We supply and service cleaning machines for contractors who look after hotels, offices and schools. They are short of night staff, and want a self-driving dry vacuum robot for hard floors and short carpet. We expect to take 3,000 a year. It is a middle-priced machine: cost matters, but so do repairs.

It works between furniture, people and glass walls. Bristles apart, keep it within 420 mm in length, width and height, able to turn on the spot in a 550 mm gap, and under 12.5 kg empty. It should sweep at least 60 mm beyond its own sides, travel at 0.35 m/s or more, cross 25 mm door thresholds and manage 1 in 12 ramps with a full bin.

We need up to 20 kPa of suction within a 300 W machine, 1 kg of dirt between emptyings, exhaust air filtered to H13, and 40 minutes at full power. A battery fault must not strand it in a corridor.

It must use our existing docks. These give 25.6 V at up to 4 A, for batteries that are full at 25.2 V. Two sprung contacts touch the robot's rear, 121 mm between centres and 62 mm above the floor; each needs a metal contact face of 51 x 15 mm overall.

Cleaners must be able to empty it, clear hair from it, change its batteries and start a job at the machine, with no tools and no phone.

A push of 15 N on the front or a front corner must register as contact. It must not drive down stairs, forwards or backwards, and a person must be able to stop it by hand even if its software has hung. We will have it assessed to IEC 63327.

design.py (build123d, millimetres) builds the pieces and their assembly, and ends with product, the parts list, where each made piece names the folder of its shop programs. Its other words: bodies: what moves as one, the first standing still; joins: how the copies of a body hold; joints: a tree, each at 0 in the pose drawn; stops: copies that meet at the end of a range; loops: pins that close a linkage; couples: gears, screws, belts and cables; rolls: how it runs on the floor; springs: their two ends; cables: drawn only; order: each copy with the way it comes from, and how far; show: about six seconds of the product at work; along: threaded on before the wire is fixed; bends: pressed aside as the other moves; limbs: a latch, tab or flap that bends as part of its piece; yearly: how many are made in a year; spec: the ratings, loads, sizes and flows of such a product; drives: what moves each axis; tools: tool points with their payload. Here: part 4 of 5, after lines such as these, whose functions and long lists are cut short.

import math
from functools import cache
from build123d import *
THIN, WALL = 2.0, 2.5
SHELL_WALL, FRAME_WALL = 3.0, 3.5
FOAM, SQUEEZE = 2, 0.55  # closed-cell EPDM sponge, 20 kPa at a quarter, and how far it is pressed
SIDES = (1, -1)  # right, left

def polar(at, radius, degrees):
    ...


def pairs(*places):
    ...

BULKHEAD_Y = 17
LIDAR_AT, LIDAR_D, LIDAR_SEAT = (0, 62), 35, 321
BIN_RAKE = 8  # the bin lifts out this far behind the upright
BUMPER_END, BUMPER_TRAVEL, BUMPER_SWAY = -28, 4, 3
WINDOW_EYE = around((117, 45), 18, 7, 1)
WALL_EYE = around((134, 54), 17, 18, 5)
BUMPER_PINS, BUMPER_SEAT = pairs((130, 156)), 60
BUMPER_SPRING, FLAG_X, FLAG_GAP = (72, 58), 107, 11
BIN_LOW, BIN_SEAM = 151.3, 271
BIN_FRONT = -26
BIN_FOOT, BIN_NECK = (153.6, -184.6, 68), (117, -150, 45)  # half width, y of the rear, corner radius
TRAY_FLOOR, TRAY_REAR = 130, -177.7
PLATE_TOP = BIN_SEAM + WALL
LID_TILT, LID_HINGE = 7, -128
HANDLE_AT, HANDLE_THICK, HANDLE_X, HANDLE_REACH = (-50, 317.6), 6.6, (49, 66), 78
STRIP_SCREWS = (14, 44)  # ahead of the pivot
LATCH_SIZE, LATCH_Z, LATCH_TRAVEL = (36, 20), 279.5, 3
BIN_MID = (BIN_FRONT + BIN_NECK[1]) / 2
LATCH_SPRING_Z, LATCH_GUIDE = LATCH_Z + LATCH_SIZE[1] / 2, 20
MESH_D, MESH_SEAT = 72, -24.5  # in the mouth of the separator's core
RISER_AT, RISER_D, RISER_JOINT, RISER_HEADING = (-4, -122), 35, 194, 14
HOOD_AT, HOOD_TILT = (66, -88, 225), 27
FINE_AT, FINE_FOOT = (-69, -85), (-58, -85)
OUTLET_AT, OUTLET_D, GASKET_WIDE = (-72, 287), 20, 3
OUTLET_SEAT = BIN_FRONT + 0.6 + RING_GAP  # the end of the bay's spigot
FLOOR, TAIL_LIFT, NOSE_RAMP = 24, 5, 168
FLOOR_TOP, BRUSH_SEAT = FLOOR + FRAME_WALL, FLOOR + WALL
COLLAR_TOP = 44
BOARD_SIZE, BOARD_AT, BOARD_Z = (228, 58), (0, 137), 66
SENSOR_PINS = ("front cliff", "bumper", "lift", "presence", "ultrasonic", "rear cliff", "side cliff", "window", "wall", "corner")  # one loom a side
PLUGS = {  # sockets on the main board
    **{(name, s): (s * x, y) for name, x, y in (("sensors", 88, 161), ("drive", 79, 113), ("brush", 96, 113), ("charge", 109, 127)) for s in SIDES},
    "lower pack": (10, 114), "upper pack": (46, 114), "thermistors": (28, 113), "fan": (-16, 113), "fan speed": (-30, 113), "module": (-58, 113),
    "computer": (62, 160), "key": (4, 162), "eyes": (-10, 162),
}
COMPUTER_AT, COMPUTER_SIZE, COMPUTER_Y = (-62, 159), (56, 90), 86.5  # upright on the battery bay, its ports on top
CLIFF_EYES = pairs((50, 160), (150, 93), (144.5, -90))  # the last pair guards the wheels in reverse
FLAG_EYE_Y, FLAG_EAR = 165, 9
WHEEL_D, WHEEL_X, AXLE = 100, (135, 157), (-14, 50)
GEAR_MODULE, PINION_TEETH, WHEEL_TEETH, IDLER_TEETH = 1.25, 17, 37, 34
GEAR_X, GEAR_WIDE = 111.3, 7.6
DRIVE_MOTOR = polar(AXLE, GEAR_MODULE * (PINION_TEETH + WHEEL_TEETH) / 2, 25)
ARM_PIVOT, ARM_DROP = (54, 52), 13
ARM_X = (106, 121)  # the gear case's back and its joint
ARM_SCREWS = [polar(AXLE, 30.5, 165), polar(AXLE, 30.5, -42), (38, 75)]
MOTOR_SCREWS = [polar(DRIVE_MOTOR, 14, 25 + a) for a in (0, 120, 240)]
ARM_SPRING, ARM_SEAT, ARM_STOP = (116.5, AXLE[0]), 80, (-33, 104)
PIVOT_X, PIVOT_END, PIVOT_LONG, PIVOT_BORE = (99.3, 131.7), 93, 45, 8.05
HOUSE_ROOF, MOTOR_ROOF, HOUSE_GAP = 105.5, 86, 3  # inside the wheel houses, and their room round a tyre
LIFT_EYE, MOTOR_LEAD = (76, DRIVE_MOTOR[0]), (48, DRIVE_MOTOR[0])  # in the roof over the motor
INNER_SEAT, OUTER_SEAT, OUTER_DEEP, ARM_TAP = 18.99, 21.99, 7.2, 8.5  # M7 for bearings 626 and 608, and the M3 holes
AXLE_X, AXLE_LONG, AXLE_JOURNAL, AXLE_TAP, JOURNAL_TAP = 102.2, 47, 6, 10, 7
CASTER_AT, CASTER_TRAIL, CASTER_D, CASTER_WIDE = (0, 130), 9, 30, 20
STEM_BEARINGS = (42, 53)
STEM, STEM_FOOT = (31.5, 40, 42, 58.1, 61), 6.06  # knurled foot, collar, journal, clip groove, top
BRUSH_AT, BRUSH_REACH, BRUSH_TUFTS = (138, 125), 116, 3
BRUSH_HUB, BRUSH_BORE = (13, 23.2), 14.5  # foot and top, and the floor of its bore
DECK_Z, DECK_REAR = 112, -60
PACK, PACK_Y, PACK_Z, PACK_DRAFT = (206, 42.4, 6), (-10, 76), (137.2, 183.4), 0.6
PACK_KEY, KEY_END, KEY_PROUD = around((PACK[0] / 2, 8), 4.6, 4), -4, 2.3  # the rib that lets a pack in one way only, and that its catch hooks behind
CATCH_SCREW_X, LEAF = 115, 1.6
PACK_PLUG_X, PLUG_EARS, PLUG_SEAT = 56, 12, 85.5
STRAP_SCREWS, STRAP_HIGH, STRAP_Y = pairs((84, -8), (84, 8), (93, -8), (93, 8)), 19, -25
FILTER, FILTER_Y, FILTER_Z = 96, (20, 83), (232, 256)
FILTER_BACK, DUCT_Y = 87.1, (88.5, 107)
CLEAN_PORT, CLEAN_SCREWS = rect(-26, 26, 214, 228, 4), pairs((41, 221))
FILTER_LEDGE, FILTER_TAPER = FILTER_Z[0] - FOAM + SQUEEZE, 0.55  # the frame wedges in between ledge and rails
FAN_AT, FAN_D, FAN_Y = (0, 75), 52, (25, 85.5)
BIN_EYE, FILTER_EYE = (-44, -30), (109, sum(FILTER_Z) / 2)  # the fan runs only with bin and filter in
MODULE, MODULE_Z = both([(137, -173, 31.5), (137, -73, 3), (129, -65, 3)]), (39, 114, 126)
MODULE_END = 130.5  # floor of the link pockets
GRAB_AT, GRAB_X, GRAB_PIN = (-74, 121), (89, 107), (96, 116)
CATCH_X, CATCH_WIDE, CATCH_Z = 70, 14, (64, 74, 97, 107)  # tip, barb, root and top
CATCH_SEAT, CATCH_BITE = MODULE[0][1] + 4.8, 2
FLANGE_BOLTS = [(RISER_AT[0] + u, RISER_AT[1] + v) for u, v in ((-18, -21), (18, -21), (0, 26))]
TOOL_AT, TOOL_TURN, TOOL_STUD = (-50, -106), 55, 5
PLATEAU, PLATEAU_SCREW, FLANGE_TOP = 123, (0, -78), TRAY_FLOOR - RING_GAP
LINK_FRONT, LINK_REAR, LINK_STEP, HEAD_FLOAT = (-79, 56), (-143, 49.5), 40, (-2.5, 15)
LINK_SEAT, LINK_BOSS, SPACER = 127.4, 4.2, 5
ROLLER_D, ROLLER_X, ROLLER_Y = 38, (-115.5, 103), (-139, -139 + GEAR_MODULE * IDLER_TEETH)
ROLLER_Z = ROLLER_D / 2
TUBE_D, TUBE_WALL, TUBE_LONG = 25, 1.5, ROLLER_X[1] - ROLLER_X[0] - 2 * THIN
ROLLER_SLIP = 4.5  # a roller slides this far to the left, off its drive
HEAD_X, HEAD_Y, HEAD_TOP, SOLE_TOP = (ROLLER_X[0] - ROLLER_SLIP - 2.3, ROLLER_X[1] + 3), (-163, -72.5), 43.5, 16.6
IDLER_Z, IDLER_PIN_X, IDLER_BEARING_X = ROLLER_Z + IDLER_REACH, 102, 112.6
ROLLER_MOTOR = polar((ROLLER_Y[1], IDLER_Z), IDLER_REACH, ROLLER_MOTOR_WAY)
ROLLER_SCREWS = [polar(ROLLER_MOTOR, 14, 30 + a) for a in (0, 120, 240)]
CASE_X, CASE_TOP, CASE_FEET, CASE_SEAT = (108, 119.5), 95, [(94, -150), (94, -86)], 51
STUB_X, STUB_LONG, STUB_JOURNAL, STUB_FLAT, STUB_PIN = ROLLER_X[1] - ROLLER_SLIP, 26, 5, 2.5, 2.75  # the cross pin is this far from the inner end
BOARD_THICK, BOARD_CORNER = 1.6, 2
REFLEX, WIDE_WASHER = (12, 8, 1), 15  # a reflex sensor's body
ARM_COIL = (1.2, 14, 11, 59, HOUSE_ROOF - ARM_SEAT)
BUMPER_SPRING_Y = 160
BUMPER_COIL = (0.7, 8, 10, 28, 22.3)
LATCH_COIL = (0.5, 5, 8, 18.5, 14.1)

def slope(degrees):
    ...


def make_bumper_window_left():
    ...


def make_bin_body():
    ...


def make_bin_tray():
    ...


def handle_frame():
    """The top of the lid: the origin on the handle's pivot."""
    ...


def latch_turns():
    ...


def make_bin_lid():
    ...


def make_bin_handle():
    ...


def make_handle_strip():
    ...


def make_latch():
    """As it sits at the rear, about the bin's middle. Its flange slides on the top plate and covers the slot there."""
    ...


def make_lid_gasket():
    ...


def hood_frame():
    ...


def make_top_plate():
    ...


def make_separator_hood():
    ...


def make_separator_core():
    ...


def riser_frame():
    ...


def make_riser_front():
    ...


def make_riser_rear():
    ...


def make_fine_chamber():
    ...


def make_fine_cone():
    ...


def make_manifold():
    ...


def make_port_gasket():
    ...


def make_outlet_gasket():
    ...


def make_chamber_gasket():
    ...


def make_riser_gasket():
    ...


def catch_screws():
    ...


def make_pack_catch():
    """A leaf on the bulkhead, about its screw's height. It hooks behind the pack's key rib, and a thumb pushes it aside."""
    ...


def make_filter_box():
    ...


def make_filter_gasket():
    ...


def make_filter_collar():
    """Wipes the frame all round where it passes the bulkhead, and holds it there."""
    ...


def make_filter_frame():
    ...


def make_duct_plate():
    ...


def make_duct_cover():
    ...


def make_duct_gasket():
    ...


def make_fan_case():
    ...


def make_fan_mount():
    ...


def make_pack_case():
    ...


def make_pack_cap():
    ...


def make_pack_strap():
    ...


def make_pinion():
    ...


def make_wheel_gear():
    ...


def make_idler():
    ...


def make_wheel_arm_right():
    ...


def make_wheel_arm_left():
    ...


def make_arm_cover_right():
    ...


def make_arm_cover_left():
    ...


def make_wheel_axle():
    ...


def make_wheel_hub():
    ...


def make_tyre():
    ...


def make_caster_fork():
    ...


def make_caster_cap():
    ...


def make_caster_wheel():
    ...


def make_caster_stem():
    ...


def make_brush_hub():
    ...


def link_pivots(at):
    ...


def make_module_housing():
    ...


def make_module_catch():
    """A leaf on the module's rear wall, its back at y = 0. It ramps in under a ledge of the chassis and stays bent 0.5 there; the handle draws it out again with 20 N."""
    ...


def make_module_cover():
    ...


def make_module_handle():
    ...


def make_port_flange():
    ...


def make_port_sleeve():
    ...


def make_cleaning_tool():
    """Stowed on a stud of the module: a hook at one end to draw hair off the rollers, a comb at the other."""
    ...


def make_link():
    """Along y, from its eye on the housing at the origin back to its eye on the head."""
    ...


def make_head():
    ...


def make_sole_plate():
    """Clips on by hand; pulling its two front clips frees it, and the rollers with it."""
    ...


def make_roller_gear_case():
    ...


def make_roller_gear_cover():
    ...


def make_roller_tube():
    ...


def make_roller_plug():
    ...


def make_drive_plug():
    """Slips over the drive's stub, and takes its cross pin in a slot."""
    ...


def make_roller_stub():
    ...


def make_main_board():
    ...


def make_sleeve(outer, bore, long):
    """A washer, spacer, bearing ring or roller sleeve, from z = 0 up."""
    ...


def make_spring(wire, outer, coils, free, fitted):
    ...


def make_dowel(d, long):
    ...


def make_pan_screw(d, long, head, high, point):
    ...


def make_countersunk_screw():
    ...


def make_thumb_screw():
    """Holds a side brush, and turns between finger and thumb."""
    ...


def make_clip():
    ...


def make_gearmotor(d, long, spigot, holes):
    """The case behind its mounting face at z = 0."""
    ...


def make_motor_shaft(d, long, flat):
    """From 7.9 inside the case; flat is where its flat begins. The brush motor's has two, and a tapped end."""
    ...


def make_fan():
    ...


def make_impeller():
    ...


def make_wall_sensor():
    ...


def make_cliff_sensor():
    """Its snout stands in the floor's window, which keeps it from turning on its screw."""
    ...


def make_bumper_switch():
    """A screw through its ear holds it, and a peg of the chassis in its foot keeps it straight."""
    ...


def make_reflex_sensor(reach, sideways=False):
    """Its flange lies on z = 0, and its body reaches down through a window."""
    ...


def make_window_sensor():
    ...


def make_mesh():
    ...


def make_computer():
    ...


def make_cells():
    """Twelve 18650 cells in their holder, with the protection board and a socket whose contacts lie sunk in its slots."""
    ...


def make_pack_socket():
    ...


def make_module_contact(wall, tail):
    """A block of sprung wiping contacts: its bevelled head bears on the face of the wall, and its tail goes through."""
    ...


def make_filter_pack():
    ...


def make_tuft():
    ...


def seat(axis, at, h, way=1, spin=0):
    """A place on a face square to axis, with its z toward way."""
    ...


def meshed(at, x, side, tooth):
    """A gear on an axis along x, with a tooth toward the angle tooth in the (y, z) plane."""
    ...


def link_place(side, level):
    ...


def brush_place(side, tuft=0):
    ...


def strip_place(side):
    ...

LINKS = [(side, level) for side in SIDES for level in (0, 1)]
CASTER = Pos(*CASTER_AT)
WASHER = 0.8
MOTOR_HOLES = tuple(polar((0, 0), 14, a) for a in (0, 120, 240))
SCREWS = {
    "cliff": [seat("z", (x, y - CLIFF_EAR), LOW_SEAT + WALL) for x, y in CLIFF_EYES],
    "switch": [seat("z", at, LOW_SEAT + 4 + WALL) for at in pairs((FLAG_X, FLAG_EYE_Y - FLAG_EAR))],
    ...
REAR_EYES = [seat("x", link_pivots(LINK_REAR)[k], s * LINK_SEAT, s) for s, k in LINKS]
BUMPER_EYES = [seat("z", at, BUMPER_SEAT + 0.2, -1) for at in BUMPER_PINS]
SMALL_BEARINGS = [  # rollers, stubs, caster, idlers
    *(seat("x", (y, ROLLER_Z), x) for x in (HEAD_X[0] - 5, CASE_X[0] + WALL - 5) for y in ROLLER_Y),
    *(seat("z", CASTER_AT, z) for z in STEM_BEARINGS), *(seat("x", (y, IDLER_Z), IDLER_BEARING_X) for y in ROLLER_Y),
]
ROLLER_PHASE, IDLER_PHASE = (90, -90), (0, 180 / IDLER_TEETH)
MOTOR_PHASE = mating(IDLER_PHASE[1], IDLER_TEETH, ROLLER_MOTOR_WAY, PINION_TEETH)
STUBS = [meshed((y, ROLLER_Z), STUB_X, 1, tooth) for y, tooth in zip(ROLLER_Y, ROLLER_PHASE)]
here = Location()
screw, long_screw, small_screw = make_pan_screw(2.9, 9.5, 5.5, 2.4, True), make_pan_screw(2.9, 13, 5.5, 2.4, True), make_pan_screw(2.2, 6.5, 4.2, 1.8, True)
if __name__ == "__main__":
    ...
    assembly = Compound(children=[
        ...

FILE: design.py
        here * make_bumper_window_left(),  # Bumper window left-1
        *[Location((0, 0, z), (0, turn, 0)) * make_wall_sensor() for z, turn in ((0, 0), (WALL_EYE[0][1] + WALL_EYE[2][1], 180))],  # Wall sensor
        *[Location((0, 0, z), (0, turn, 0)) * make_window_sensor() for z, turn in ((0, 0), (WINDOW_EYE[0][1] + WINDOW_EYE[2][1], 180))],  # Window sensor
        *[seat("y", at, BUMPER_SPRING_Y) * make_spring(*BUMPER_COIL) for at in pairs(BUMPER_SPRING)],  # Bumper spring
        *[Pos(s * FLAG_X, FLAG_EYE_Y) * make_bumper_switch() for s in SIDES],  # Bumper switch
        *[seat("z", at, MOTOR_ROOF + WALL, 1, 90) * make_reflex_sensor(WALL) for at in pairs(LIFT_EYE)],  # Lift sensor
        seat("z", BIN_EYE, DECK_Z - FRAME_WALL, -1, 90) * make_reflex_sensor(FRAME_WALL),  # Bin sensor-1
        seat("y", FILTER_EYE, BULKHEAD_Y + WALL) * make_reflex_sensor(11, True),  # Filter sensor-1
        *[Pos(*at) * make_cliff_sensor() for at in CLIFF_EYES],  # Cliff sensor
        Pos(*BOARD_AT, BOARD_Z) * make_main_board(),  # Main board-1
        here * make_computer(),  # Computer-1
        here * make_filter_box(),  # Filter box-1
        seat("y", (0, sum(FILTER_Z) / 2), BULKHEAD_Y + WALL) * make_filter_collar(),  # Filter collar-1
        Location((0, BULKHEAD_Y + WALL + FOAM, FILTER_LEDGE), (FILTER_TAPER, 0, 0)) * make_filter_gasket(),  # Filter gasket-1
        here * make_filter_frame(),  # Filter frame-1
        here * make_filter_pack(),  # Filter pack-1
        here * make_duct_plate(),  # Duct plate-1
        here * make_duct_cover(),  # Duct cover-1
        seat("y", (0, CLEAN_SCREWS[0][1]), DUCT_Y[0], -1) * make_duct_gasket(),  # Duct gasket-1
        here * make_fan_case(),  # Fan case-1
        *[seat("y", FAN_AT, y, way) * make_fan_mount() for y, way in ((FAN_Y[0] - 3, 1), (DUCT_Y[0], -1))],  # Fan mount
        seat("y", FAN_AT, FAN_Y[0] + 0.2) * make_fan(),  # Fan-1
        seat("y", FAN_AT, FAN_Y[0] + 0.2) * make_impeller(),  # Impeller-1
        *[Pos(0, 0, z) * make_pack_case() for z in PACK_Z],  # Pack case
        *[Pos(0, 0, z) * make_pack_cap() for z in PACK_Z],  # Pack cap
        *[Pos(0, 0, z) * make_pack_strap() for z in PACK_Z],  # Pack strap
        *[Pos(0, 0, z) * make_cells() for z in PACK_Z],  # Cells
        *[Pos(PACK_PLUG_X, 0, z) * make_pack_socket() for z in PACK_Z],  # Pack socket
        *[Pos(0, 0, z) * make_pack_catch() for _, z in catch_screws()],  # Pack catch
        here * make_wheel_arm_right(),  # Wheel arm right-1
        here * make_wheel_arm_left(),  # Wheel arm left-1
        here * make_arm_cover_right(),  # Arm cover right-1
        here * make_arm_cover_left(),  # Arm cover left-1
        *[meshed(DRIVE_MOTOR, ARM_X[0], s, 25) * make_gearmotor(36, 66, 18, MOTOR_HOLES) for s in SIDES],  # Drive motor
        *[meshed(DRIVE_MOTOR, ARM_X[0], s, 25) * make_motor_shaft(6, 13, 5.3) for s in SIDES],  # Drive shaft
        *[meshed(DRIVE_MOTOR, GEAR_X, s, 25) * make_pinion() for s in SIDES],  # Pinion
        *[meshed(AXLE, GEAR_X, s, 25) * make_wheel_gear() for s in SIDES],  # Wheel gear
        *[meshed(AXLE, AXLE_X, s, 25) * make_wheel_axle() for s in SIDES],  # Wheel axle
        *[meshed(AXLE, WHEEL_X[0], s, 25) * make_wheel_hub() for s in SIDES],  # Wheel hub
        *[meshed(AXLE, WHEEL_X[0] + 1.5, s, 25) * make_tyre() for s in SIDES],  # Tyre
        *[meshed(AXLE, WHEEL_X[1] - 5, s, 25) * make_pan_screw(4, 10, 8, 3.1, False) for s in SIDES],  # Wheel screw
        *[meshed(AXLE, AXLE_X, s, 0) * make_sleeve(19, 10.4, 6) for s in SIDES],  # Bearing 626 outer
        *[meshed(AXLE, AXLE_X, s, 0) * make_sleeve(10.2, 6, 6) for s in SIDES],  # Bearing 626 inner
        *[meshed(AXLE, ARM_X[1] + 0.2, s, 0) * make_sleeve(22, 12.7, 7) for s in SIDES],  # Bearing 608 outer
        *[meshed(AXLE, ARM_X[1] + 0.2, s, 0) * make_sleeve(12.5, 8, 7) for s in SIDES],  # Bearing 608 inner
        *[seat("x", ARM_PIVOT, s * PIVOT_END, s) * make_dowel(8, PIVOT_LONG) for s in SIDES],  # Arm pivot
        *[seat("z", at, ARM_SEAT) * make_spring(*ARM_COIL) for at in pairs(ARM_SPRING)],  # Arm spring
        *[seat("x", at, s * (ARM_X[0] + WALL), s) * make_pan_screw(3, 6, 5.6, 2.4, False) for s in SIDES for at in MOTOR_SCREWS],  # Motor screw
        *[seat("x", at, s * (ARM_X[1] + WALL), s) * make_pan_screw(3, 10, 5.6, 2.4, False) for s in SIDES for at in ARM_SCREWS],  # Arm screw
        CASTER * make_caster_fork(),  # Caster fork-1
        CASTER * make_caster_cap(),  # Caster cap-1
        CASTER * make_caster_stem(),  # Caster stem-1
        CASTER * seat("x", (-CASTER_TRAIL, CASTER_D / 2), 0) * make_caster_wheel(),  # Caster wheel-1
        CASTER * seat("x", (-CASTER_TRAIL, CASTER_D / 2), -12.5) * make_dowel(4, 25),  # Caster axle-1
        CASTER * Pos(0, 0, STEM[3]) * make_clip(),  # Stem clip-1
        *[seat("z", at, BRUSH_SEAT, -1) * make_gearmotor(25, 48, 7, ((0, 8.5), (0, -8.5))) for at in pairs(BRUSH_AT)],  # Brush motor
        *[brush_place(s) * seat("z", (0, 0), BRUSH_SEAT, -1, 180) * make_motor_shaft(4, 12, 3) for s in SIDES],  # Brush shaft
        *[seat("z", (x, y + k * 8.5), FLOOR, -1) * make_pan_screw(3, 6, 5.6, 2.4, False) for x, y in pairs(BRUSH_AT) for k in SIDES],  # Motor screw
        *[seat("x", AXLE, s * (AXLE_X - WASHER), -s) * make_pan_screw(3, 6, 5.6, 2.4, False) for s in SIDES],  # Motor screw
        *[brush_place(s) * make_brush_hub() for s in SIDES],  # Brush hub
        *[brush_place(s, k) * make_tuft() for s in SIDES for k in range(BRUSH_TUFTS)],  # Tuft
        *[seat("z", at, BRUSH_HUB[0], -1) * make_thumb_screw() for at in pairs(BRUSH_AT)],  # Brush screw
        here * make_module_housing(),  # Module housing-1
        here * make_module_cover(),  # Module cover-1
        here * make_module_handle(),  # Module handle-1
        *[seat("x", GRAB_AT, s * GRAB_PIN[0], s) * make_dowel(3, 20) for s in SIDES],  # Module handle pin
        here * make_port_flange(),  # Port flange-1
        here * make_port_sleeve(),  # Port sleeve-1
        Pos(*RISER_AT, FLANGE_TOP) * make_riser_gasket(),  # Riser gasket-1
        *[Pos(x, CATCH_SEAT) * make_module_catch() for x in (CATCH_X, -CATCH_X)],  # Module catch
        Location((*TOOL_AT, PLATEAU), (0, 0, TOOL_TURN)) * make_cleaning_tool(),  # Cleaning tool-1
        here * make_module_contact(DECK_REAR + 0.28, DECK_REAR + 7.55),  # Module socket-1
        here * make_module_contact(MODULE[2][1] - 0.45, MODULE[2][1] - SHELL_WALL - 3.7),  # Module plug-1
        *[link_place(*link) * make_link() for link in LINKS],  # Link
        here * make_head(),  # Head-1
        here * make_sole_plate(),  # Sole plate-1
        here * make_roller_gear_case(),  # Roller gear case-1
        here * make_roller_gear_cover(),  # Roller gear cover-1
        meshed(ROLLER_MOTOR, CASE_X[0], 1, 30) * make_gearmotor(36, 66, 18, MOTOR_HOLES),  # Roller motor-1
        meshed(ROLLER_MOTOR, CASE_X[0], 1, MOTOR_PHASE) * make_motor_shaft(6, 11, 3.3),  # Roller shaft-1
        *[seat("x", at, CASE_X[0] + WALL) * make_countersunk_screw() for at in ROLLER_SCREWS],  # Countersunk screw
        *[meshed(at, GEAR_X, 1, tooth) * make_pinion() for at, tooth in [*zip(((y, ROLLER_Z) for y in ROLLER_Y), ROLLER_PHASE), (ROLLER_MOTOR, MOTOR_PHASE)]],  # Pinion
        *[meshed((y, IDLER_Z), GEAR_X, 1, tooth) * make_idler() for y, tooth in zip(ROLLER_Y, IDLER_PHASE)],  # Idler
        *[seat("x", (y, IDLER_Z), IDLER_PIN_X) * make_dowel(6, 16) for y in ROLLER_Y],  # Idler pin
        *[seat("x", (y, ROLLER_Z), ROLLER_X[0] + THIN) * make_roller_tube() for y in ROLLER_Y],  # Roller tube
        *[seat("x", (y, ROLLER_Z), ROLLER_X[0] + THIN) * make_sleeve(ROLLER_D, TUBE_D, TUBE_LONG) for y in ROLLER_Y],  # Fleece
        *[seat("x", (y, ROLLER_Z), ROLLER_X[0]) * make_roller_plug() for y in ROLLER_Y],  # Roller plug
        *[stub * seat("z", (0, 0), ROLLER_SLIP, -1, 90) * make_drive_plug() for stub in STUBS],  # Drive plug
        *[stub * make_roller_stub() for stub in STUBS],  # Roller stub
        *[stub * seat("y", (0, STUB_PIN), -8) * make_dowel(2.5, 16) for stub in STUBS],  # Drive pin
        *[seat("x", (y, ROLLER_Z), HEAD_X[0] - 5) * make_dowel(6, 20) for y in ROLLER_Y],  # Roller pin
        *[seat("x", (y, ROLLER_Z), CASE_X[1]) * make_sleeve(11, 7.2, 5) for y in ROLLER_Y],  # Bearing 685 outer
        *[seat("x", (y, ROLLER_Z), CASE_X[1]) * make_sleeve(7, 5, 5) for y in ROLLER_Y],  # Bearing 685 inner
        *[place * make_sleeve(13, 8.4, 5) for place in SMALL_BEARINGS],  # Bearing 686 outer
        *[place * make_sleeve(8.2, 6, 5) for place in SMALL_BEARINGS],  # Bearing 686 inner
        here * make_bin_body(),  # Bin body-1
        here * make_bin_tray(),  # Bin tray-1
        here * make_bin_lid(),  # Bin lid-1
        here * make_top_plate(),  # Top plate-1
        Pos(0, BIN_MID, BIN_SEAM - SQUEEZE) * make_lid_gasket(),  # Lid gasket-1
        Pos(*FINE_FOOT, TRAY_FLOOR + FRAME_WALL) * make_chamber_gasket(),  # Chamber gasket-1
        here * make_manifold(),  # Manifold-1
        hood_frame() * make_separator_hood(),  # Separator hood-1
        hood_frame() * make_separator_core(),  # Separator core-1
        hood_frame() * Pos(0, 0, MESH_SEAT) * make_mesh(),  # Mesh filter-1
        riser_frame() * make_riser_front(),  # Riser front-1
        riser_frame() * make_riser_rear(),  # Riser rear-1
        here * make_fine_chamber(),  # Fine chamber-1
        here * make_fine_cone(),  # Fine cone-1
        seat("y", OUTLET_AT, BIN_FRONT - WALL - 1.25) * make_port_gasket(),  # Port gasket-1
        seat("y", OUTLET_AT, OUTLET_SEAT, -1) * make_outlet_gasket(),  # Outlet gasket-1
        *[turn * make_latch() for turn in latch_turns()],  # Latch
        *[turn * seat("y", (0, LATCH_SPRING_Z), BIN_NECK[1] - BIN_MID + 9) * make_spring(*LATCH_COIL) for turn in latch_turns()],  # Latch spring
        handle_frame() * make_bin_handle(),  # Bin handle-1
        *[strip_place(s) * make_handle_strip() for s in SIDES],  # Handle strip
        *[handle_frame() * seat("x", (0, 0), s * (HANDLE_X[0] + 1), s) * make_dowel(2.5, 16) for s in SIDES],  # Bin handle pin

        *[strip_place(s) * seat("z", (0, y), -HANDLE_THICK / 2 - 0.3 - THIN, -1) * small_screw for s in SIDES for y in STRIP_SCREWS],  # Small screw
        *[place * make_sleeve(6, 3.2, SPACER) for place in REAR_EYES + BUMPER_EYES],  # Spacer
        *[place * Pos(0, 0, SPACER) * make_sleeve(9, 3.2, WASHER) for place in REAR_EYES],  # Washer
        *[place * Pos(0, 0, -WASHER) * make_sleeve(9, 3.2, WASHER) for s in SIDES for place in SCREWS[f"links {s}"]],  # Washer
        *[place * Pos(0, 0, SPACER) * make_sleeve(WIDE_WASHER, 3.2, WASHER) for place in BUMPER_EYES],  # Wide washer
        *[seat("x", AXLE, s * AXLE_X, -s) * make_sleeve(9, 3.2, WASHER) for s in SIDES],  # Washer
        *[place * Pos(0, 0, SPACER + WASHER) * long_screw for place in REAR_EYES + BUMPER_EYES],  # Long screw
        *[seat("z", at, FLANGE_TOP) * long_screw for at in FLANGE_BOLTS],  # Long screw
        *[place * screw for places in SCREWS.values() for place in places],  # Screw
    ])


# ---------------------------------------------------------------- product

WHITE, SILVER, GREY, DARK, BLACK, ORANGE = "#f2f2f3 plastic", "#c9cacd paint", "#8d8f92 plastic", "#4a4b4e plastic", "#17171a plastic", "#f0641e plastic"
MADE = {
    ("ABS", WHITE): "Side shell right, Side shell left, Arch cover right, Arch cover left, Rear panel, Nose, Sensor deck, Bay cap, Pod base, Pod top, Module housing, Module cover",
    ("ABS", SILVER): "Face",
    ("ABS", GREY): "Bumper, Bin tray, Top plate, Manifold, Separator hood, Separator core, Riser front, Riser rear, Fine chamber, Fine cone",
    ("ABS", BLACK): "Charge panel, Head, Sole plate, Port flange, Cleaning tool",
    ("ABS", ORANGE): "Filter frame, Module handle",
    ("PA6-GF30", WHITE): "Bin handle, Handle strip",
    ("PBT-GF30 V0", GREY): "Deck, Battery bay, Filter box",
    ("PBT-GF30 V0", BLACK): "Duct plate, Duct cover, Fan case, Roller gear case, Roller gear cover",
    ("PC-ABS V0", DARK): "Pack case, Pack cap, Pack strap",
    ("PC", "#77787a smoked clear"): "Bin body, Bin lid",
    ("PC", BLACK): "Bumper window right, Bumper window left",
    ("PC", "#35b8ff plastic"): "Light guide",
    ("PA6-GF30", BLACK): "Chassis, Wheel hatch right, Wheel hatch left, Wheel hub, Caster fork, Caster cap, Brush hub",
    ("zinc", "zinc"): "Wheel arm right, Wheel arm left, Arm cover right, Arm cover left",
    ("PA6", BLACK): "Caster wheel, Roller plug, Drive plug, Link",
    ("acetal (POM)", "#e8e4d6 plastic"): "Idler",
    ("acetal (POM)", WHITE): "Latch",
    ("acetal (POM)", BLACK): "Module catch, Pack catch",
    ("sintered steel", "steel"): "Pinion, Wheel gear",
    ("TPE", "#2a2a2c rubber"): "Tyre, Fan mount",
    ("silicone", "#2a2a2c rubber"): "Port sleeve",
    ("foam", "black foam"): "Duct gasket, Port gasket, Outlet gasket, Lid gasket, Chamber gasket, Riser gasket, Filter gasket, Filter collar",
    ("acrylic", BLACK): "Eye window",
    ("aluminium 5052-H32", "aluminium"): "Camera bar",
    ("aluminium 6061-T6", "aluminium"): "Roller tube",
    ("brass C260", "nickel"): "Charging plate",
    ("stainless steel 303", "stainless steel"): "Wheel axle, Caster stem, Roller stub",
    ("stainless steel 304", "stainless steel"): "Arm spring, Bumper spring, Latch spring",
    ("FR4", "#1d6b3a plastic"): "Main board, Eye board",
}
STANDARD = {  # the machine screws carry a locking patch
    "Screw": "TAPPING 2.9x9.5", "Long screw": "TAPPING 2.9x13", "Small screw": "TAPPING 2.2x6.5",
    "Wheel screw": "ISO7045 M4x10", "Arm screw": "ISO7045 M3x10", "Motor screw": "ISO7045 M3x6", "Countersunk screw": "ISO10642 M3x6",
    "Arm pivot": "ISO2338 8x45", "Caster axle": "ISO2338 4x25", "Module handle pin": "ISO2338 3x20", "Bin handle pin": "ISO2338 2.5x16", "Roller pin": "ISO2338 6x20",
    "Idler pin": "ISO2338 6x16", "Drive pin": "ISO2338 2.5x16", "Stem clip": "DIN6799 5", **{f"Bearing {size} {which}": f"BEARING {size}" for size in (608, 626, 685, 686) for which in ("outer", "inner")},
}
DRIVE_UNIT = "geared DC motor 36 mm, 27:1, 24 V 20 W, with Hall encoder"
BRUSH_UNIT = "geared DC motor 25 mm, 24 V 3 W, 150 rpm"
ROLLER_UNIT = "geared DC motor 36 mm, 5:1, 24 V 35 W, 1200 rpm"
FAN_UNIT = "brushless fan motor 25.2 V 250 W, 20 kPa, with impeller and driver"
LIDAR_UNIT = "lidar with spindle motor, 12 m, 5 V 1.5 W"
UNITS = {  # what is bought, finish, grams
    "Drive motor": (DRIVE_UNIT, "steel", 335), "Drive shaft": (DRIVE_UNIT, "steel", 4.5),
    "Brush motor": (BRUSH_UNIT, "steel", 90), "Brush shaft": (BRUSH_UNIT, "steel", 1.6),
    "Roller motor": (ROLLER_UNIT, "steel", 320), "Roller shaft": (ROLLER_UNIT, "steel", 4),
    "Fan": (FAN_UNIT, BLACK, 170), "Impeller": (FAN_UNIT, "aluminium", 25),
    "Lidar base": (LIDAR_UNIT, BLACK, 28), "Lidar head": (LIDAR_UNIT, BLACK, 17),
    "Cells": ("lithium-ion battery 6S2P 18650, 21.6 V 112 Wh, with protection board, thermistor and sunk 5-pole socket", "#3f7fbf plastic", 640),
    "Pack socket": ("battery blade connector with two ears, two blades a pole and one for the thermistor, 30 A", BLACK, 10),
    "Module socket": ("wiping contact socket, 2 poles, 5 A", BLACK, 6), "Module plug": ("wiping contact plug, 2 poles, 5 A", BLACK, 6),
    "Computer": ("single-board vision computer 90 x 56, 5 V 10 W, with heat sink, audio and Wi-Fi", "aluminium", 150),
    "Touchscreen": ("touchscreen 5 inch, 5 V 1.5 W", BLACK, 95), "Power key": ("membrane key switch 10 x 41", WHITE, 1),
    "Camera": ("USB camera module, 5 V 0.8 W", BLACK, 10), "Depth camera": ("time-of-flight depth camera, 5 V 1 W", BLACK, 8),
    "Speaker": ("loudspeaker 28 mm, 8 ohm 2 W", BLACK, 7), "Microphone": ("electret microphone 4 x 1.5", BLACK, 0.2),
    "Ultrasonic sensor": ("ultrasonic range sensor 17 mm, 3.3 V 0.1 W", BLACK, 6), "Corner sensor": ("time-of-flight range sensor, I2C, 3.3 V 0.1 W", BLACK, 2),
    "Wall sensor": ("infrared wall sensor, analogue, 3.3 V 0.1 W", BLACK, 3), "Window sensor": ("infrared obstacle sensor, analogue, 3.3 V 0.1 W", BLACK, 1.5),
    "Cliff sensor": ("infrared cliff sensor, analogue, 3.3 V 0.1 W", BLACK, 4), "Bumper switch": ("slotted optical switch, gap 11, 3.3 V 0.1 W", BLACK, 3),
    **{f"{name} sensor": (f"infrared reflex sensor, {size}, 3.3 V 0.1 W", BLACK, 1.5) for name, size in (("Lift", "flat"), ("Bin", "with a snout"), ("Filter", "side-looking"))},
    "Mesh filter": ("woven stainless mesh filter disc 72, with rim", "stainless steel", 5),
    "Filter pack": ("pleated HEPA 13 filter pack", "white paper", 40), "Fleece": ("microfibre roller sleeve 25 x 38", "#58585a felt", 22),
    "Tuft": ("nylon bristle tuft with ferrule", BLACK, 2),
    "Brush screw": ("knurled thumb screw M2 x 6, head 9 x 3, with locking patch", "zinc steel", 1.5),
    "Spacer": ("steel spacer 3.2 x 6 x 5", "zinc steel", 0.8), "Washer": ("washer ISO 7093 3.2 x 9", "zinc steel", 0.4), "Wide washer": ("washer 3.2 x 15", "zinc steel", 1.1),
}


def tapped(d, pitch, places, mouth, bottom):
    return {"threads": [{"male": False, "d": d, "pitch": pitch, "from": [*at, mouth], "to": [*at, bottom]} for at in places]}


PIECES = {name: {"folder": name.lower().replace(" ", "_"), "material": material, "finish": finish} for (material, finish), group in MADE.items() for name in group.split(", ")}
PIECES |= {name: {"bought": size} for name, size in STANDARD.items()}
PIECES |= {name: {"bought": unit, "finish": finish, "grams": grams} for name, (unit, finish, grams) in UNITS.items()}
PIECES["Drive motor"] |= tapped(3, 0.5, MOTOR_HOLES, 0, -5.5)
PIECES["Brush motor"] |= tapped(3, 0.5, ((0, 8.5), (0, -8.5)), 0, -5.5)
PIECES["Roller motor"] |= tapped(3, 0.5, MOTOR_HOLES, 0, -5.5)
PIECES["Brush shaft"] |= tapped(2, 0.4, [(0, 0)], 12, 6)
PIECES["Brush screw"] |= {"threads": [{"male": True, "d": 2, "pitch": 0.4, "from": [0, 0, 0], "to": [0, 0, -6]}]}
for word, s in (("right", 1), ("left", -1)):
    PIECES[f"Wheel arm {word}"]["threads"] = [{"male": False, "d": 3, "pitch": 0.5, "from": [s * ARM_X[1], *at], "to": [s * (ARM_X[1] - ARM_TAP), *at]} for at in ARM_SCREWS]
PIECES["Fleece"] |= {"material": "felt"}
PIECES["Tuft"] |= {"material": "PA6", "flexible": True}
for name in ("Module catch", "Pack catch"):
    PIECES[name] |= {"flexible": True}


def copies(name, *numbers):
    return [f"{name}-{n}" for n in numbers]


def ones(names):
    return [f"{name}-1" for name in names.split(", ")]


def screws(*families):
    order = [family for family, places in SCREWS.items() for _ in places]
    return [f"Screw-{n + 1}" for n, family in enumerate(order) if family in families]


def hinge(name, on, at, axis, span=None, **more):
    return {"name": name, "type": "hinge", "on": on, "moves": name, "at": list(at), "axis": list(axis), **({"range": list(span)} if span else {}), **more}


def slide(name, on, at, axis, travel, **more):
    return {"name": name, "type": "slide", "on": on, "moves": name, "at": list(at), "axis": list(axis), "range": [0, travel], **more}


def put(names, way=None, travel=60, **more):
    return {"put": [names] if isinstance(names, str) else names, **({"from": list(way), "travel": travel} if way else {}), **more}


def group(name, *steps):
    return {"group": name, "steps": list(steps)}


RIGHT, LEFT, AHEAD, BEHIND, ABOVE, BELOW = (1, 0, 0), (-1, 0, 0), (0, 1, 0), (0, -1, 0), (0, 0, 1), (0, 0, -1)
HANDS = [(1, 1, "right"), (2, -1, "left")]  # copy number, side, word
LINK_NAMES = [f"{word} {level} link" for _, _, word in HANDS for level in ("lower", "upper")]
LINK_LEAN = [math.degrees(math.asin((LINK_REAR[1] + lift - LINK_FRONT[1]) / math.dist(LINK_FRONT, LINK_REAR))) for lift in (0, *HEAD_FLOAT)]
LINK_SWING = [lean - LINK_LEAN[0] for lean in LINK_LEAN[1:]]
FLOATS = {"span": LINK_SWING, "holds_by": "load", "lifted": True}  # the floor carries the head, which hangs lower where the floor falls away
BIN_LIFT, MODULE_LIFT, CATCH_SWING, OPEN = 220, 170, 9, {"rear latch": LATCH_TRAVEL, "front latch": LATCH_TRAVEL}
GRAB_REST = (STRAP_Y - GRAB_AT[0], PACK_Z[1] + STRAP_HIGH / 2 - 0.3 - GRAB_AT[1])  # swung over, the module's handle leans on the upper pack's strap
GRAB_SWING = 180 - math.degrees(math.atan2(*GRAB_REST[::-1]) + math.asin(4 / math.hypot(*GRAB_REST)))
PRESSED = {"Latch-1": [0, LATCH_TRAVEL, 0], "Latch-2": [0, -LATCH_TRAVEL, 0]}
LID_UP, BIN_WAY = (0, -slope(LID_TILT), 1), (0, *polar((0, 0), 1, 90 + BIN_RAKE))

BODIES = {
    "frame": ["Chassis-1"],
    "caster": [*ones("Caster fork, Caster cap, Caster stem, Caster axle, Stem clip"), *copies("Bearing 686 inner", 5, 6), *screws("caster")],
    "caster wheel": ["Caster wheel-1"],
    "fan": ["Impeller-1"],
    "lidar": ["Lidar head-1"],
    "bumper": [*ones("Bumper, Bumper window right, Bumper window left"), *(c for name in ("Wall sensor", "Window sensor", "Wide washer") for c in copies(name, 1, 2)), *copies("Spacer", 5, 6), *copies("Long screw", 5, 6)],
    "filter": ones("Filter frame, Filter pack"),
    "module": [
        *ones("Module housing, Module cover, Module plug, Port flange, Port sleeve, Riser gasket, Cleaning tool"), *copies("Module catch", 1, 2),
        *copies("Long screw", 7, 8, 9), *copies("Washer", 5, 6, 7, 8), *screws("module", "module catches", "links 1", "links -1"),
    ],
    "module handle": ["Module handle-1", *copies("Module handle pin", 1, 2)],
    **{name: [f"Link-{k + 1}"] for k, name in enumerate(LINK_NAMES)},
    "head": [
        *ones("Head, Sole plate, Roller gear case, Roller gear cover, Roller motor"), *copies("Countersunk screw", 1, 2, 3), *screws("case feet", "case"), *copies("Bearing 686 inner", 7, 8),
        *(c for name in ("Spacer", "Washer", "Long screw", "Bearing 686 outer") for c in copies(name, 1, 2, 3, 4)), *(c for name in ("Idler pin", "Bearing 685 outer") for c in copies(name, 1, 2)),
    ],
    "roller motor": ["Roller shaft-1", "Pinion-5"],
    "bin": [*ones("Bin body, Bin tray, Chamber gasket"), *screws("tray")],
    "lid": [*ones("Bin lid, Top plate, Manifold, Separator hood, Separator core, Mesh filter, Riser front, Riser rear, Fine chamber, Fine cone, Port gasket, Lid gasket"), *screws("lid"), *copies("Small screw", 1, 2, 3, 4), *(c for name in ("Handle strip", "Latch spring") for c in copies(name, 1, 2))],
    "bin handle": ["Bin handle-1", *copies("Bin handle pin", 1, 2)],
    "rear latch": ["Latch-1"],
    "front latch": ["Latch-2"],
}
JOINTS = [
    hinge("caster", "frame", (*CASTER_AT, STEM_BEARINGS[0]), ABOVE),
    hinge("caster wheel", "caster", (0, CASTER_AT[1] - CASTER_TRAIL, CASTER_D / 2), RIGHT),
    hinge("fan", "frame", (FAN_AT[0], FAN_Y[1] - 20, FAN_AT[1]), AHEAD),
    hinge("lidar", "frame", (*LIDAR_AT, LIDAR_SEAT + 4), ABOVE),
    slide("bumper", "frame", (0, BUMPER_PINS[0][1], BUMPER_SEAT), BEHIND, BUMPER_TRAVEL),
    slide("bin", "frame", (0, BIN_MID, TRAY_FLOOR), BIN_WAY, BIN_LIFT, loose=True),  # its weight keeps it in its well, and its ribs on the outlet gasket
    slide("lid", "bin", (0, BIN_MID, BIN_SEAM), ABOVE, 150, comes_out=True, holds_by=["Latch-1", "Bin body-1"], after={"bin": BIN_LIFT, **OPEN}),
    hinge("bin handle", "lid", (0, *HANDLE_AT), LEFT, (0, 90), holds_by="hand"),
    slide("rear latch", "lid", (0, BIN_NECK[1] + 8, PLATE_TOP), AHEAD, LATCH_TRAVEL),
    slide("front latch", "lid", (0, BIN_FRONT - 8, PLATE_TOP), BEHIND, LATCH_TRAVEL),
    slide("filter", "frame", (0, FILTER_Y[0], FILTER_Z[0]), BEHIND, 80, comes_out=True, after={"bin": BIN_LIFT}),
    slide("module", "frame", (*RISER_AT, COLLAR_TOP), ABOVE, MODULE_LIFT, comes_out=True, holds_by=["Module catch-1", "Chassis-1"], after={"bin": BIN_LIFT}),
    hinge("module handle", "module", (0, *GRAB_AT), LEFT, (0, GRAB_SWING), holds_by="hand", after={"bin": BIN_LIFT}),
    *(hinge(name, "module", (s * MODULE_END, *link_pivots(LINK_FRONT)[k]), LEFT, **(FLOATS if name == LINK_NAMES[0] else {})) for name, (s, k) in zip(LINK_NAMES, LINKS)),
    hinge("head", LINK_NAMES[0], (LINK_SEAT, *LINK_REAR), RIGHT),
    hinge("roller motor", "head", (GEAR_X, *ROLLER_MOTOR), RIGHT),
]
JOINS = [  # the welds are ultrasonic, and the glue in the gears is retaining compound
    *(["Charge panel-1", c, "glue"] for c in copies("Charging plate", 1, 2)),
    *(["Face-1", c, "glue"] for c in ["Eye window-1", *copies("Light guide", 1, 2)]),
    *(["Camera bar-1", c, "glue"] for c in copies("Camera", 1, 2)),
    *(["Face-1", c, "glue"] for c in copies("Ultrasonic sensor", 1, 2)),
    *(["Bumper-1", c, "glue"] for c in copies("Wall sensor", 1, 2) + copies("Window sensor", 1, 2)),
    *(["Pod base-1", c, "glue"] for c in copies("Microphone", 1, 2)),
    *(["Fan-1", c, "press"] for c in copies("Fan mount", 1, 2)),
    *(["Fan case-1", c, "press"] for c in copies("Fan mount", 1, 2)),
    *(["Chassis-1", c, "press"] for c in copies("Bearing 686 outer", 5, 6)),
    *(["Caster stem-1", c, "press"] for c in ["Caster cap-1", *copies("Bearing 686 inner", 5, 6)]),
    *(["Module handle-1", c, "press"] for c in copies("Module handle pin", 1, 2)),
    *(["Bin handle-1", c, "press"] for c in copies("Bin handle pin", 1, 2)),
    *(["Top plate-1", c, "weld"] for c in ones("Manifold, Separator hood, Separator core, Fine chamber, Fine cone")),
    ["Riser front-1", "Riser rear-1", "weld"], ["Riser front-1", "Top plate-1", "weld"], ["Filter box-1", "Battery bay-1", "weld"], ["Duct plate-1", "Duct cover-1", "weld"],
    ["Nose-1", "Depth camera-1", "glue"], ["Pod top-1", "Touchscreen-1", "glue"], ["Pod top-1", "Power key-1", "glue"], ["Filter frame-1", "Filter pack-1", "glue"],
    ["Duct plate-1", "Duct gasket-1", "glue"], ["Manifold-1", "Port gasket-1", "glue"], ["Battery bay-1", "Outlet gasket-1", "glue"],
    ["Filter box-1", "Speaker-1", "glue"], ["Deck-1", "Bin sensor-1", "glue"], ["Battery bay-1", "Filter sensor-1", "glue"],
    ["Head-1", "Sole plate-1", "snap"], ["Module cover-1", "Cleaning tool-1", "press"], ["Separator core-1", "Mesh filter-1", "glue"],
    ["Top plate-1", "Lid gasket-1", "glue"], ["Bin tray-1", "Chamber gasket-1", "glue"], ["Port flange-1", "Riser gasket-1", "glue"], ["Filter box-1", "Filter gasket-1", "glue"], ["Battery bay-1", "Filter collar-1", "glue"],
    ["Bin body-1", "Bin tray-1", "glue"],  # a bead of sealant in the screwed seam
    ["Deck-1", "Module socket-1", "glue"], ["Module housing-1", "Module plug-1", "glue"], ["Caster stem-1", "Stem clip-1", "snap"], ["Roller shaft-1", "Pinion-5", "glue"],
]
STOPS = [
    {"joint": "bumper", "at": 0, "between": ["Spacer-5", "Chassis-1"]}, {"joint": "bumper", "at": BUMPER_TRAVEL, "between": ["Bumper-1", "Chassis-1"]},
    {"joint": "bin", "at": 0, "between": ["Bin tray-1", "Side shell right-1"]}, {"joint": "lid", "at": 0, "between": ["Top plate-1", "Bin body-1"]},
    {"joint": "module", "at": 0, "between": ["Module housing-1", "Chassis-1"]}, {"joint": "filter", "at": 0, "between": ["Filter frame-1", "Filter box-1"]},
    *({"joint": name, "at": at, "between": [BODIES[name][0], "Top plate-1"]} for name in OPEN for at in (0, LATCH_TRAVEL)),
]
COUPLES = [
    {"follows": "front idler", "drive": "front roller", "ratio": -PINION_TEETH / IDLER_TEETH, "between": ["Idler-2", "Pinion-4"]},
    {"follows": "roller motor", "drive": "front idler", "ratio": -IDLER_TEETH / PINION_TEETH, "between": ["Pinion-5", "Idler-2"]},
    {"follows": "rear idler", "drive": "front idler", "ratio": -1, "between": ["Idler-1", "Idler-2"]},
    {"follows": "rear roller", "drive": "rear idler", "ratio": -IDLER_TEETH / PINION_TEETH, "between": ["Pinion-3", "Idler-1"]},
]
DRIVES = [
    {"joint": "front roller", "by": ["Roller motor-1", "Roller shaft-1"], "rated": 0.2, "peak": 0.5, "speed": 7200},
    {"joint": "fan", "by": ["Fan-1", "Impeller-1"], "rated": 0.025, "peak": 0.03, "speed": 480000},
    {"joint": "lidar", "by": ["Lidar base-1", "Lidar head-1"], "rated": 0.002, "peak": 0.005, "speed": 3600},
]
SPRINGS, LIMBS, ARM_GROUPS, SHELL_GROUPS, PACK_GROUPS, ROLLER_GROUPS, GEAR_STEPS = [], [], [], [], [], [], []

for n, s, word in HANDS:
    arm, wheel, pinion, brush, pack, roller, idler = f"{word} arm", f"{word} wheel", f"{word} pinion", f"{word} brush", ("lower pack", "upper pack")[n - 1], ("rear roller", "front roller")[n - 1], ("rear idler", "front idler")[n - 1]
    case, cover, shell, out, inward = f"Wheel arm {word}-1", f"Arm cover {word}-1", f"Side shell {word}-1", (s, 0, 0), (-s, 0, 0)
    tufts, catch = copies("Tuft", *range(3 * n - 2, 3 * n + 1)), f"{pack} catch"
    BODIES[arm] = [case, cover, f"Drive motor-{n}", f"Bearing 626 outer-{n}", f"Bearing 608 outer-{n}", *copies("Motor screw", 3 * n - 2, 3 * n - 1, 3 * n), *copies("Arm screw", 3 * n - 2, 3 * n - 1, 3 * n)]
    BODIES[wheel] = [f"{name}-{n}" for name in ("Wheel axle", "Wheel gear", "Wheel hub", "Tyre", "Wheel screw", "Bearing 626 inner", "Bearing 608 inner")] + [f"Washer-{n + 8}", f"Motor screw-{n + 10}"]
    BODIES[pinion] = [f"Drive shaft-{n}", f"Pinion-{n}"]
    BODIES[brush] = [f"Brush shaft-{n}", f"Brush hub-{n}", f"Brush screw-{n}", *tufts]
    BODIES[pack] = [f"Pack case-{n}", f"Pack cap-{n}", f"Pack strap-{n}", f"Cells-{n}", *screws(f"strap {n - 1}")]
    BODIES[roller] = [f"{name}-{n}" for name in ("Roller tube", "Fleece", "Roller plug", "Drive plug", "Roller pin", "Roller stub", "Drive pin", "Bearing 685 inner")] + [f"Pinion-{n + 2}", *copies("Bearing 686 inner", n, n + 2)]
    BODIES[idler] = [f"Idler-{n}", f"Bearing 686 outer-{n + 6}"]
    JOINTS += [
        hinge(arm, "frame", (s * ARM_X[1], *ARM_PIVOT), RIGHT, (0, ARM_DROP), lifted=True),
        hinge(wheel, arm, (s * ARM_X[1], *AXLE), RIGHT),
        hinge(pinion, arm, (s * GEAR_X, *DRIVE_MOTOR), RIGHT),
        hinge(brush, "frame", (s * BRUSH_AT[0], BRUSH_AT[1], FLOOR), ABOVE),
        slide(pack, "frame", (0, BULKHEAD_Y, PACK_Z[n - 1]), BEHIND, 70, comes_out=True, holds_by=[f"Pack catch-{n}", f"Pack cap-{n}"], after={"bin": BIN_LIFT, **({"module": MODULE_LIFT} if n == 1 else {}), catch: CATCH_SWING}),
        hinge(roller, "head", (0, ROLLER_Y[n - 1], ROLLER_Z), RIGHT),
        hinge(idler, "head", (GEAR_X + 4, ROLLER_Y[n - 1], IDLER_Z), RIGHT),
    ]
    JOINS += [
        [case, f"Bearing 626 outer-{n}", "press"], [cover, f"Bearing 608 outer-{n}", "press"], [f"Drive shaft-{n}", f"Pinion-{n}", "glue"], [f"Tyre-{n}", f"Wheel hub-{n}", "overmould"],
        [f"Wheel axle-{n}", f"Wheel gear-{n}", "glue"], *([f"Wheel axle-{n}", f"Bearing {size} inner-{n}", "press"] for size in (626, 608)),
        *([f"Brush hub-{n}", c, "glue"] for c in tufts),
        [shell, f"Corner sensor-{n}", "glue"], ["Chassis-1", f"Lift sensor-{n}", "glue"], ["Bumper-1", f"Bumper window {word}-1", "glue"], [f"Pack case-{n}", f"Pack cap-{n}", "weld"], [f"Pack case-{n}", f"Cells-{n}", "glue"],
        *([f"Roller tube-{n}", f"{name}-{n}", "glue"] for name in ("Fleece", "Roller plug", "Drive plug")), *([f"Roller pin-{n}", f"{name}-{n}", "press"] for name in ("Roller plug", "Bearing 686 inner")),
        [f"Roller stub-{n}", f"Drive pin-{n}", "press"], *([f"Roller stub-{n}", c, "glue"] for c in (f"Pinion-{n + 2}", f"Bearing 686 inner-{n + 2}", f"Bearing 685 inner-{n}")),
        *(["Roller gear case-1", c, "press"] for c in (f"Bearing 686 outer-{n + 2}", f"Idler pin-{n}")), ["Roller gear cover-1", f"Bearing 685 outer-{n}", "press"],
        [f"Idler pin-{n}", f"Bearing 686 inner-{n + 6}", "press"], [f"Idler-{n}", f"Bearing 686 outer-{n + 6}", "press"],
    ]
    STOPS += [
        {"joint": arm, "at": 0, "between": [case, "Chassis-1"]}, {"joint": arm, "at": ARM_DROP, "between": [case, f"Wheel hatch {word}-1"]},
        {"joint": pack, "at": 0, "between": [f"Cells-{n}", f"Pack socket-{n}"]},
    ]
    root = PACK_KEY[1][0] + 1.1 + LEAF / 2, BULKHEAD_Y - THIN - 1.5
    LIMBS += [{"name": catch, "of": f"Pack catch-{n}", "box": [[100, -20, -7], [112, root[1], 7]], "at": [*root, 0], "axis": list(ABOVE), "range": [0, CATCH_SWING]}]
    COUPLES += [{"follows": pinion, "drive": wheel, "ratio": -WHEEL_TEETH / PINION_TEETH, "between": [f"Pinion-{n}", f"Wheel gear-{n}"]}]
    DRIVES += [
        {"joint": wheel, "by": [f"Drive motor-{n}", f"Drive shaft-{n}"], "rated": 1.5, "peak": 3.5, "speed": 460},
        {"joint": brush, "by": [f"Brush motor-{n}", f"Brush shaft-{n}"], "rated": 0.1, "peak": 0.35, "speed": 900},
    ]
    latch_y, latch_z = BIN_MID + s * (BIN_NECK[1] - BIN_MID + 9), LATCH_SPRING_Z
    SPRINGS += [
        {"copy": f"Arm spring-{n}", "from": [arm, [s * ARM_SPRING[0], ARM_SPRING[1], ARM_SEAT]], "to": ["frame", [s * ARM_SPRING[0], ARM_SPRING[1], HOUSE_ROOF]]},
        {"copy": f"Bumper spring-{n}", "from": ["frame", [s * BUMPER_SPRING[0], BUMPER_SPRING_Y, BUMPER_SPRING[1]]], "to": ["bumper", [s * BUMPER_SPRING[0], BUMPER_SPRING_Y + BUMPER_COIL[4], BUMPER_SPRING[1]]]},
        {"copy": f"Latch spring-{n}", "from": [list(OPEN)[n - 1], [0, latch_y, latch_z]], "to": ["lid", [0, latch_y + s * LATCH_COIL[4], latch_z]]},
    ]
    ARM_GROUPS += [group(
        arm, put(case), put([f"Bearing 626 outer-{n}", f"Bearing 626 inner-{n}"], out), put([f"Drive motor-{n}", f"Drive shaft-{n}"], inward), put(BODIES[arm][5:8], out), put(f"Pinion-{n}", out),
        group(f"{word} axle", put(f"Wheel axle-{n}"), put(f"Wheel gear-{n}", inward)), put(f"@{word} axle", out), put(f"Washer-{n + 8}", inward), put(f"Motor screw-{n + 10}", inward),
        group(f"{arm} cover", put(cover), put([f"Bearing 608 outer-{n}", f"Bearing 608 inner-{n}"], inward)), put(f"@{arm} cover", out), put(f"Arm pivot-{n}", out), put(BODIES[arm][8:], out),
        group(wheel, put(f"Wheel hub-{n}"), put(f"Tyre-{n}", out)), put(f"@{wheel}", out), put(f"Wheel screw-{n}", out), put(f"Arm spring-{n}", ABOVE),
    )]
    SHELL_GROUPS += [group(f"{word} shell", put(shell), put(f"Arch cover {word}-1", out), put(screws(f"arch {s}"), inward, 20), put(f"Corner sensor-{n}", (-s, -1, 0), 20))]
    PACK_GROUPS += [group(pack, put(f"Pack case-{n}"), put(f"Cells-{n}", BEHIND, 90), put(f"Pack cap-{n}", BEHIND), put(f"Pack strap-{n}", BEHIND), put(screws(f"strap {n - 1}"), BEHIND))]
    ROLLER_GROUPS += [group(
        roller, put(f"Roller tube-{n}"), put(f"Fleece-{n}", RIGHT, 230), put(f"Drive plug-{n}", RIGHT),
        put(f"Roller plug-{n}", LEFT), put(f"Roller pin-{n}", LEFT), put([f"Bearing 686 outer-{n}", f"Bearing 686 inner-{n}"], LEFT),
    )]
    GEAR_STEPS += [
        put([f"Bearing 686 outer-{n + 2}", f"Bearing 686 inner-{n + 2}"], RIGHT), group(f"{roller} stub", put(f"Roller stub-{n}"), put(f"Drive pin-{n}", AHEAD, 20)), put(f"@{roller} stub", LEFT),
        put(f"Pinion-{n + 2}", RIGHT), put(f"Idler pin-{n}", RIGHT), group(idler, put(f"Idler-{n}"), put([f"Bearing 686 outer-{n + 6}", f"Bearing 686 inner-{n + 6}"], LEFT)), put(f"@{idler}", RIGHT),
    ]

ORDER = [
    put("Chassis-1"),
    put(copies("Cliff sensor", *range(1, 7)), ABOVE), put(screws("cliff"), ABOVE),
    put(copies("Bumper switch", 1, 2), ABOVE), put(screws("switch"), ABOVE),
    *(put([f"Brush motor-{n}", f"Brush shaft-{n}"], ABOVE) for n in (1, 2)), put(copies("Motor screw", 7, 8, 9, 10), BELOW),
    put(["Bearing 686 outer-5", "Bearing 686 inner-5"], BELOW),
    group("caster", put("Caster fork-1"), group("caster wheel", put("Caster wheel-1"), put("Caster axle-1", RIGHT)), put("@caster wheel", ABOVE), put("Caster cap-1", ABOVE), put(screws("caster"), ABOVE), put("Caster stem-1", ABOVE)),
    put("@caster", BELOW, 80), put(["Bearing 686 outer-6", "Bearing 686 inner-6"], ABOVE), put("Stem clip-1", LEFT, 20),
    put(copies("Lift sensor", 1, 2), ABOVE),
    put("Main board-1", ABOVE), put(screws("board"), ABOVE),
    *ARM_GROUPS, put(["@right arm"], BELOW, 110), put(["@left arm"], BELOW, 110), put(ones("Wheel hatch right, Wheel hatch left"), BELOW), put(screws("hatches"), BELOW),
    group("fan", put(["Fan-1", "Impeller-1"]), put("Fan mount-1", BEHIND), put("Fan mount-2", AHEAD)), group("fan case", put("Fan case-1"), put("@fan", AHEAD, 80)),
    put("@fan case", ABOVE), put(screws("fan feet"), ABOVE),
    group("deck", put("Deck-1"), put("Module socket-1", BEHIND, 20), put("Bin sensor-1", BELOW)), put("@deck", ABOVE, 100), put(screws("deck"), ABOVE, 90),
    group(
        "bay", put("Battery bay-1"), put("Filter collar-1", AHEAD, 100), group("filter box", put("Filter box-1"), put("Filter gasket-1", BEHIND, 80)), put("@filter box", AHEAD, 100),
        put(copies("Pack socket", 1, 2), AHEAD), put(screws("sockets"), AHEAD), put("Outlet gasket-1", BEHIND), put("Filter sensor-1", AHEAD), put("Speaker-1", LEFT),
        put(copies("Pack catch", 1, 2), BEHIND), put(screws("pack catches"), BEHIND),
    ),
    put("@bay", ABOVE), put(screws("bay"), ABOVE, 20),
    group("duct", put("Duct plate-1"), put("Duct cover-1", AHEAD), put("Duct gasket-1", BEHIND)), put("@duct", ABOVE, 220), put(screws("duct"), AHEAD, 15),
    put("Computer-1", AHEAD), put(screws("computer"), AHEAD),
    group("rear", put("Charge panel-1"), put(copies("Charging plate", 1, 2), BEHIND), put("Rear panel-1", BEHIND), put(screws("ties"), AHEAD)), put("@rear", BEHIND), put(screws("panel"), ABOVE, 20),
    *SHELL_GROUPS, put("@right shell", RIGHT, 170), put("@left shell", LEFT, 170), put(screws("flange"), BEHIND), put(screws("stay"), AHEAD), put(screws("skirt"), ABOVE, 20),
    group(
        "crest", put("Sensor deck-1"), put(["Lidar base-1", "Lidar head-1"], BELOW), put(screws("lidar"), BELOW), put("Pod base-1", ABOVE), put(copies("Microphone", 1, 2), ABOVE), put(screws("front posts"), BELOW), put(screws("rear posts"), ABOVE),
        group("screen", put("Pod top-1"), put("Touchscreen-1", BELOW), put("Power key-1", ABOVE)), put("@screen", ABOVE), put(screws("pod"), BELOW),
    ),
    put("@crest", ABOVE), put(screws("crest"), BEHIND), put("Bay cap-1", BEHIND), put(screws("cap"), BEHIND),
    put(copies("Bumper spring", 1, 2), AHEAD),
    group("bumper", put("Bumper-1"), put(ones("Bumper window right, Bumper window left"), AHEAD), put(copies("Window sensor", 1, 2), BEHIND, 15), put("Wall sensor-1", RIGHT), put("Wall sensor-2", LEFT)),
    put("@bumper", AHEAD, 230), put(copies("Spacer", 5, 6), BELOW), put(copies("Wide washer", 1, 2), BELOW), put(copies("Long screw", 5, 6), BELOW),
    # The face goes on last: every socket of the main board and the computer is reached through its opening
    group(
        "face", put("Face-1"), put("Eye window-1", AHEAD), put(copies("Light guide", 1, 2), BEHIND), put("Eye board-1", BEHIND), put(screws("eyes"), BEHIND), put(copies("Ultrasonic sensor", 1, 2), AHEAD),
        group("nose", put("Nose-1"), put("Depth camera-1", BEHIND)), put("@nose", BEHIND), put(screws("nose"), BEHIND),
        group("cameras", put("Camera bar-1"), put(copies("Camera", 1, 2), AHEAD)), put("@cameras", BEHIND), put(screws("cameras"), BEHIND),
    ),
    put("@face", AHEAD, 100), put(screws("face"), path=[[0, -180, 0], [0, 0, 220]]),
    *ROLLER_GROUPS,
    group(
        "head", put("Head-1"),
        group(
            "roller drive", put("Roller gear case-1"), put(["Roller motor-1", "Roller shaft-1"], LEFT), put(copies("Countersunk screw", 1, 2, 3), RIGHT), put("Pinion-5", RIGHT), *GEAR_STEPS,
            group("roller gear cover", put("Roller gear cover-1"), *(put([f"Bearing 685 outer-{n}", f"Bearing 685 inner-{n}"], LEFT) for n in (1, 2))), put("@roller gear cover", RIGHT), put(screws("case"), RIGHT),
        ),
        put("@roller drive", RIGHT, 90), put(screws("case feet"), ABOVE),
        *(put(f"@{name} roller", path=[[-ROLLER_SLIP - 0.1, 0, 0], [0, 0, -60]]) for name in ("rear", "front")), put("Sole plate-1", BELOW),
    ),
    group(
        "module", put("Module housing-1"), put("Module plug-1", AHEAD, 20), put(copies("Module catch", 1, 2), BEHIND), put(screws("module catches"), BEHIND),
        group("module cover", put("Module cover-1"), put("Module handle-1", ABOVE), put("Module handle pin-1", RIGHT), put("Module handle pin-2", LEFT)), put("@module cover", ABOVE), put(screws("module"), ABOVE),
        put("Port sleeve-1", ABOVE), put(ones("Port flange, Cleaning tool"), ABOVE), put(copies("Long screw", 7, 8, 9), ABOVE), put("Riser gasket-1", ABOVE), put("@head", BELOW, 110),
        *(put(names, (s, 0, 0), 30) for n, s, _ in HANDS for names in (*(copies(name, 2 * n - 1, 2 * n) for name in ("Link", "Spacer")), copies("Washer", 2 * n - 1, 2 * n, 2 * n + 3, 2 * n + 4), copies("Long screw", 2 * n - 1, 2 * n) + screws(f"links {s}"))),
    ),
    *PACK_GROUPS, put("@lower pack", path=[[0, -120, 0], [0, 0, 260]]), put("@upper pack", BEHIND, 220), put("@module", ABOVE, 340),
    group("filter", put("Filter frame-1"), put("Filter pack-1", ABOVE)), put("@filter", BEHIND, 90),
    group(
        "cyclones", put("Top plate-1"), put("Lid gasket-1", BELOW), put("Manifold-1", ABOVE), put("Port gasket-1", AHEAD, 10), put("Fine cone-1", BELOW), put("Fine chamber-1", BELOW, 110),
        group("separator", put("Separator hood-1"), *(put(name, (slope(HOOD_TILT), 0, -1), 90) for name in ones("Separator core, Mesh filter"))), put("@separator", BELOW),
        group("riser", put("Riser front-1"), put("Riser rear-1", (slope(RISER_HEADING), -1, 0))), put("@riser", path=[[-10, -10, 0], [0, 0, -120]]),
    ),
    group("bin handle", put("Bin handle-1"), put(copies("Handle strip", 1, 2), LID_UP), put("Bin handle pin-1", RIGHT), put("Bin handle pin-2", LEFT)),
    group(
        "lid", put("Bin lid-1"), put("@bin handle", LID_UP), put(copies("Small screw", 1, 2, 3, 4), (0, slope(LID_TILT), -1), 15),
        *(put(f"Latch-{n}", path=[[0, inward, 0], [0, 0, -45]]) for n, inward in ((1, 7), (2, -5))), put(copies("Latch spring", 1, 2), BELOW, 45),  # each is squeezed on its peg and slid up into the lid's cup
        put("@cyclones", BELOW, 60, aside=PRESSED), put(screws("lid"), BELOW, 150),
    ),
    group("bin body", put("Bin body-1"), put("Bin tray-1", BELOW, 80), put(screws("tray"), BELOW), put("Chamber gasket-1", ABOVE, 150)), group("bin", put("@lid"), put("@bin body", BELOW, 160, aside=PRESSED)),
    put("@bin", BIN_WAY, BIN_LIFT + 30),
    *(step for n, _, word in HANDS for step in (group(f"{word} brush", put(f"Brush hub-{n}"), put(BODIES[f"{word} brush"][3:], BELOW)), put(f"@{word} brush", BELOW), put(f"Brush screw-{n}", BELOW))),
]


def lead(d, *corners, finish="black rubber"):
    """A cable along straight runs between corners (x, y, z) or (x, y, z, body), rounded to a radius of 3.3 d."""
    points, on = [Vector(*c[:3]) for c in corners], [c[3] if len(c) > 3 else "frame" for c in corners]
    ways = [(b - a).normalized() for a, b in zip(points, points[1:])]
    marks = [(on[0], points[0], ways[0])]
    for body, point, a, b in zip(on[1:], points[1:], ways, ways[1:]):
        reach = max(3.3 * d * slope(a.get_angle(b) / 2), d)
        marks += [(body, point - a * reach, a), (body, point + b * reach, b)]
    marks.append((on[-1], points[-1], ways[-1]))
    return {"d": d, "finish": finish, "through": [[body, [round(v, 2) for v in point], [round(v, 3) for v in way]] for body, point, way in marks]}


def plug(name, z, aside=0):
    """Up from a socket of the main board to the height z."""
    x, y = PLUGS[name]
    return (x + aside, y, BOARD_Z + BOARD_THICK), (x + aside, y, z)


def to_computer(d, port, *start):
    """Down the tower behind the face to a port on top of the computer."""
    x = COMPUTER_AT[0] + 11 - 7 * port
    return lead(d, *start, (x, 80, 278), (x, 94.5, 262), (x, 94.5, COMPUTER_AT[1] + COMPUTER_SIZE[1] / 2))


def sensor_lead(name, s, z, *corners):
    return lead(1.5, *plug(("sensors", s), z, s * (2 * SENSOR_PINS.index(name) - 9)), *((s * x, *rest) for x, *rest in corners), finish="grey rubber")
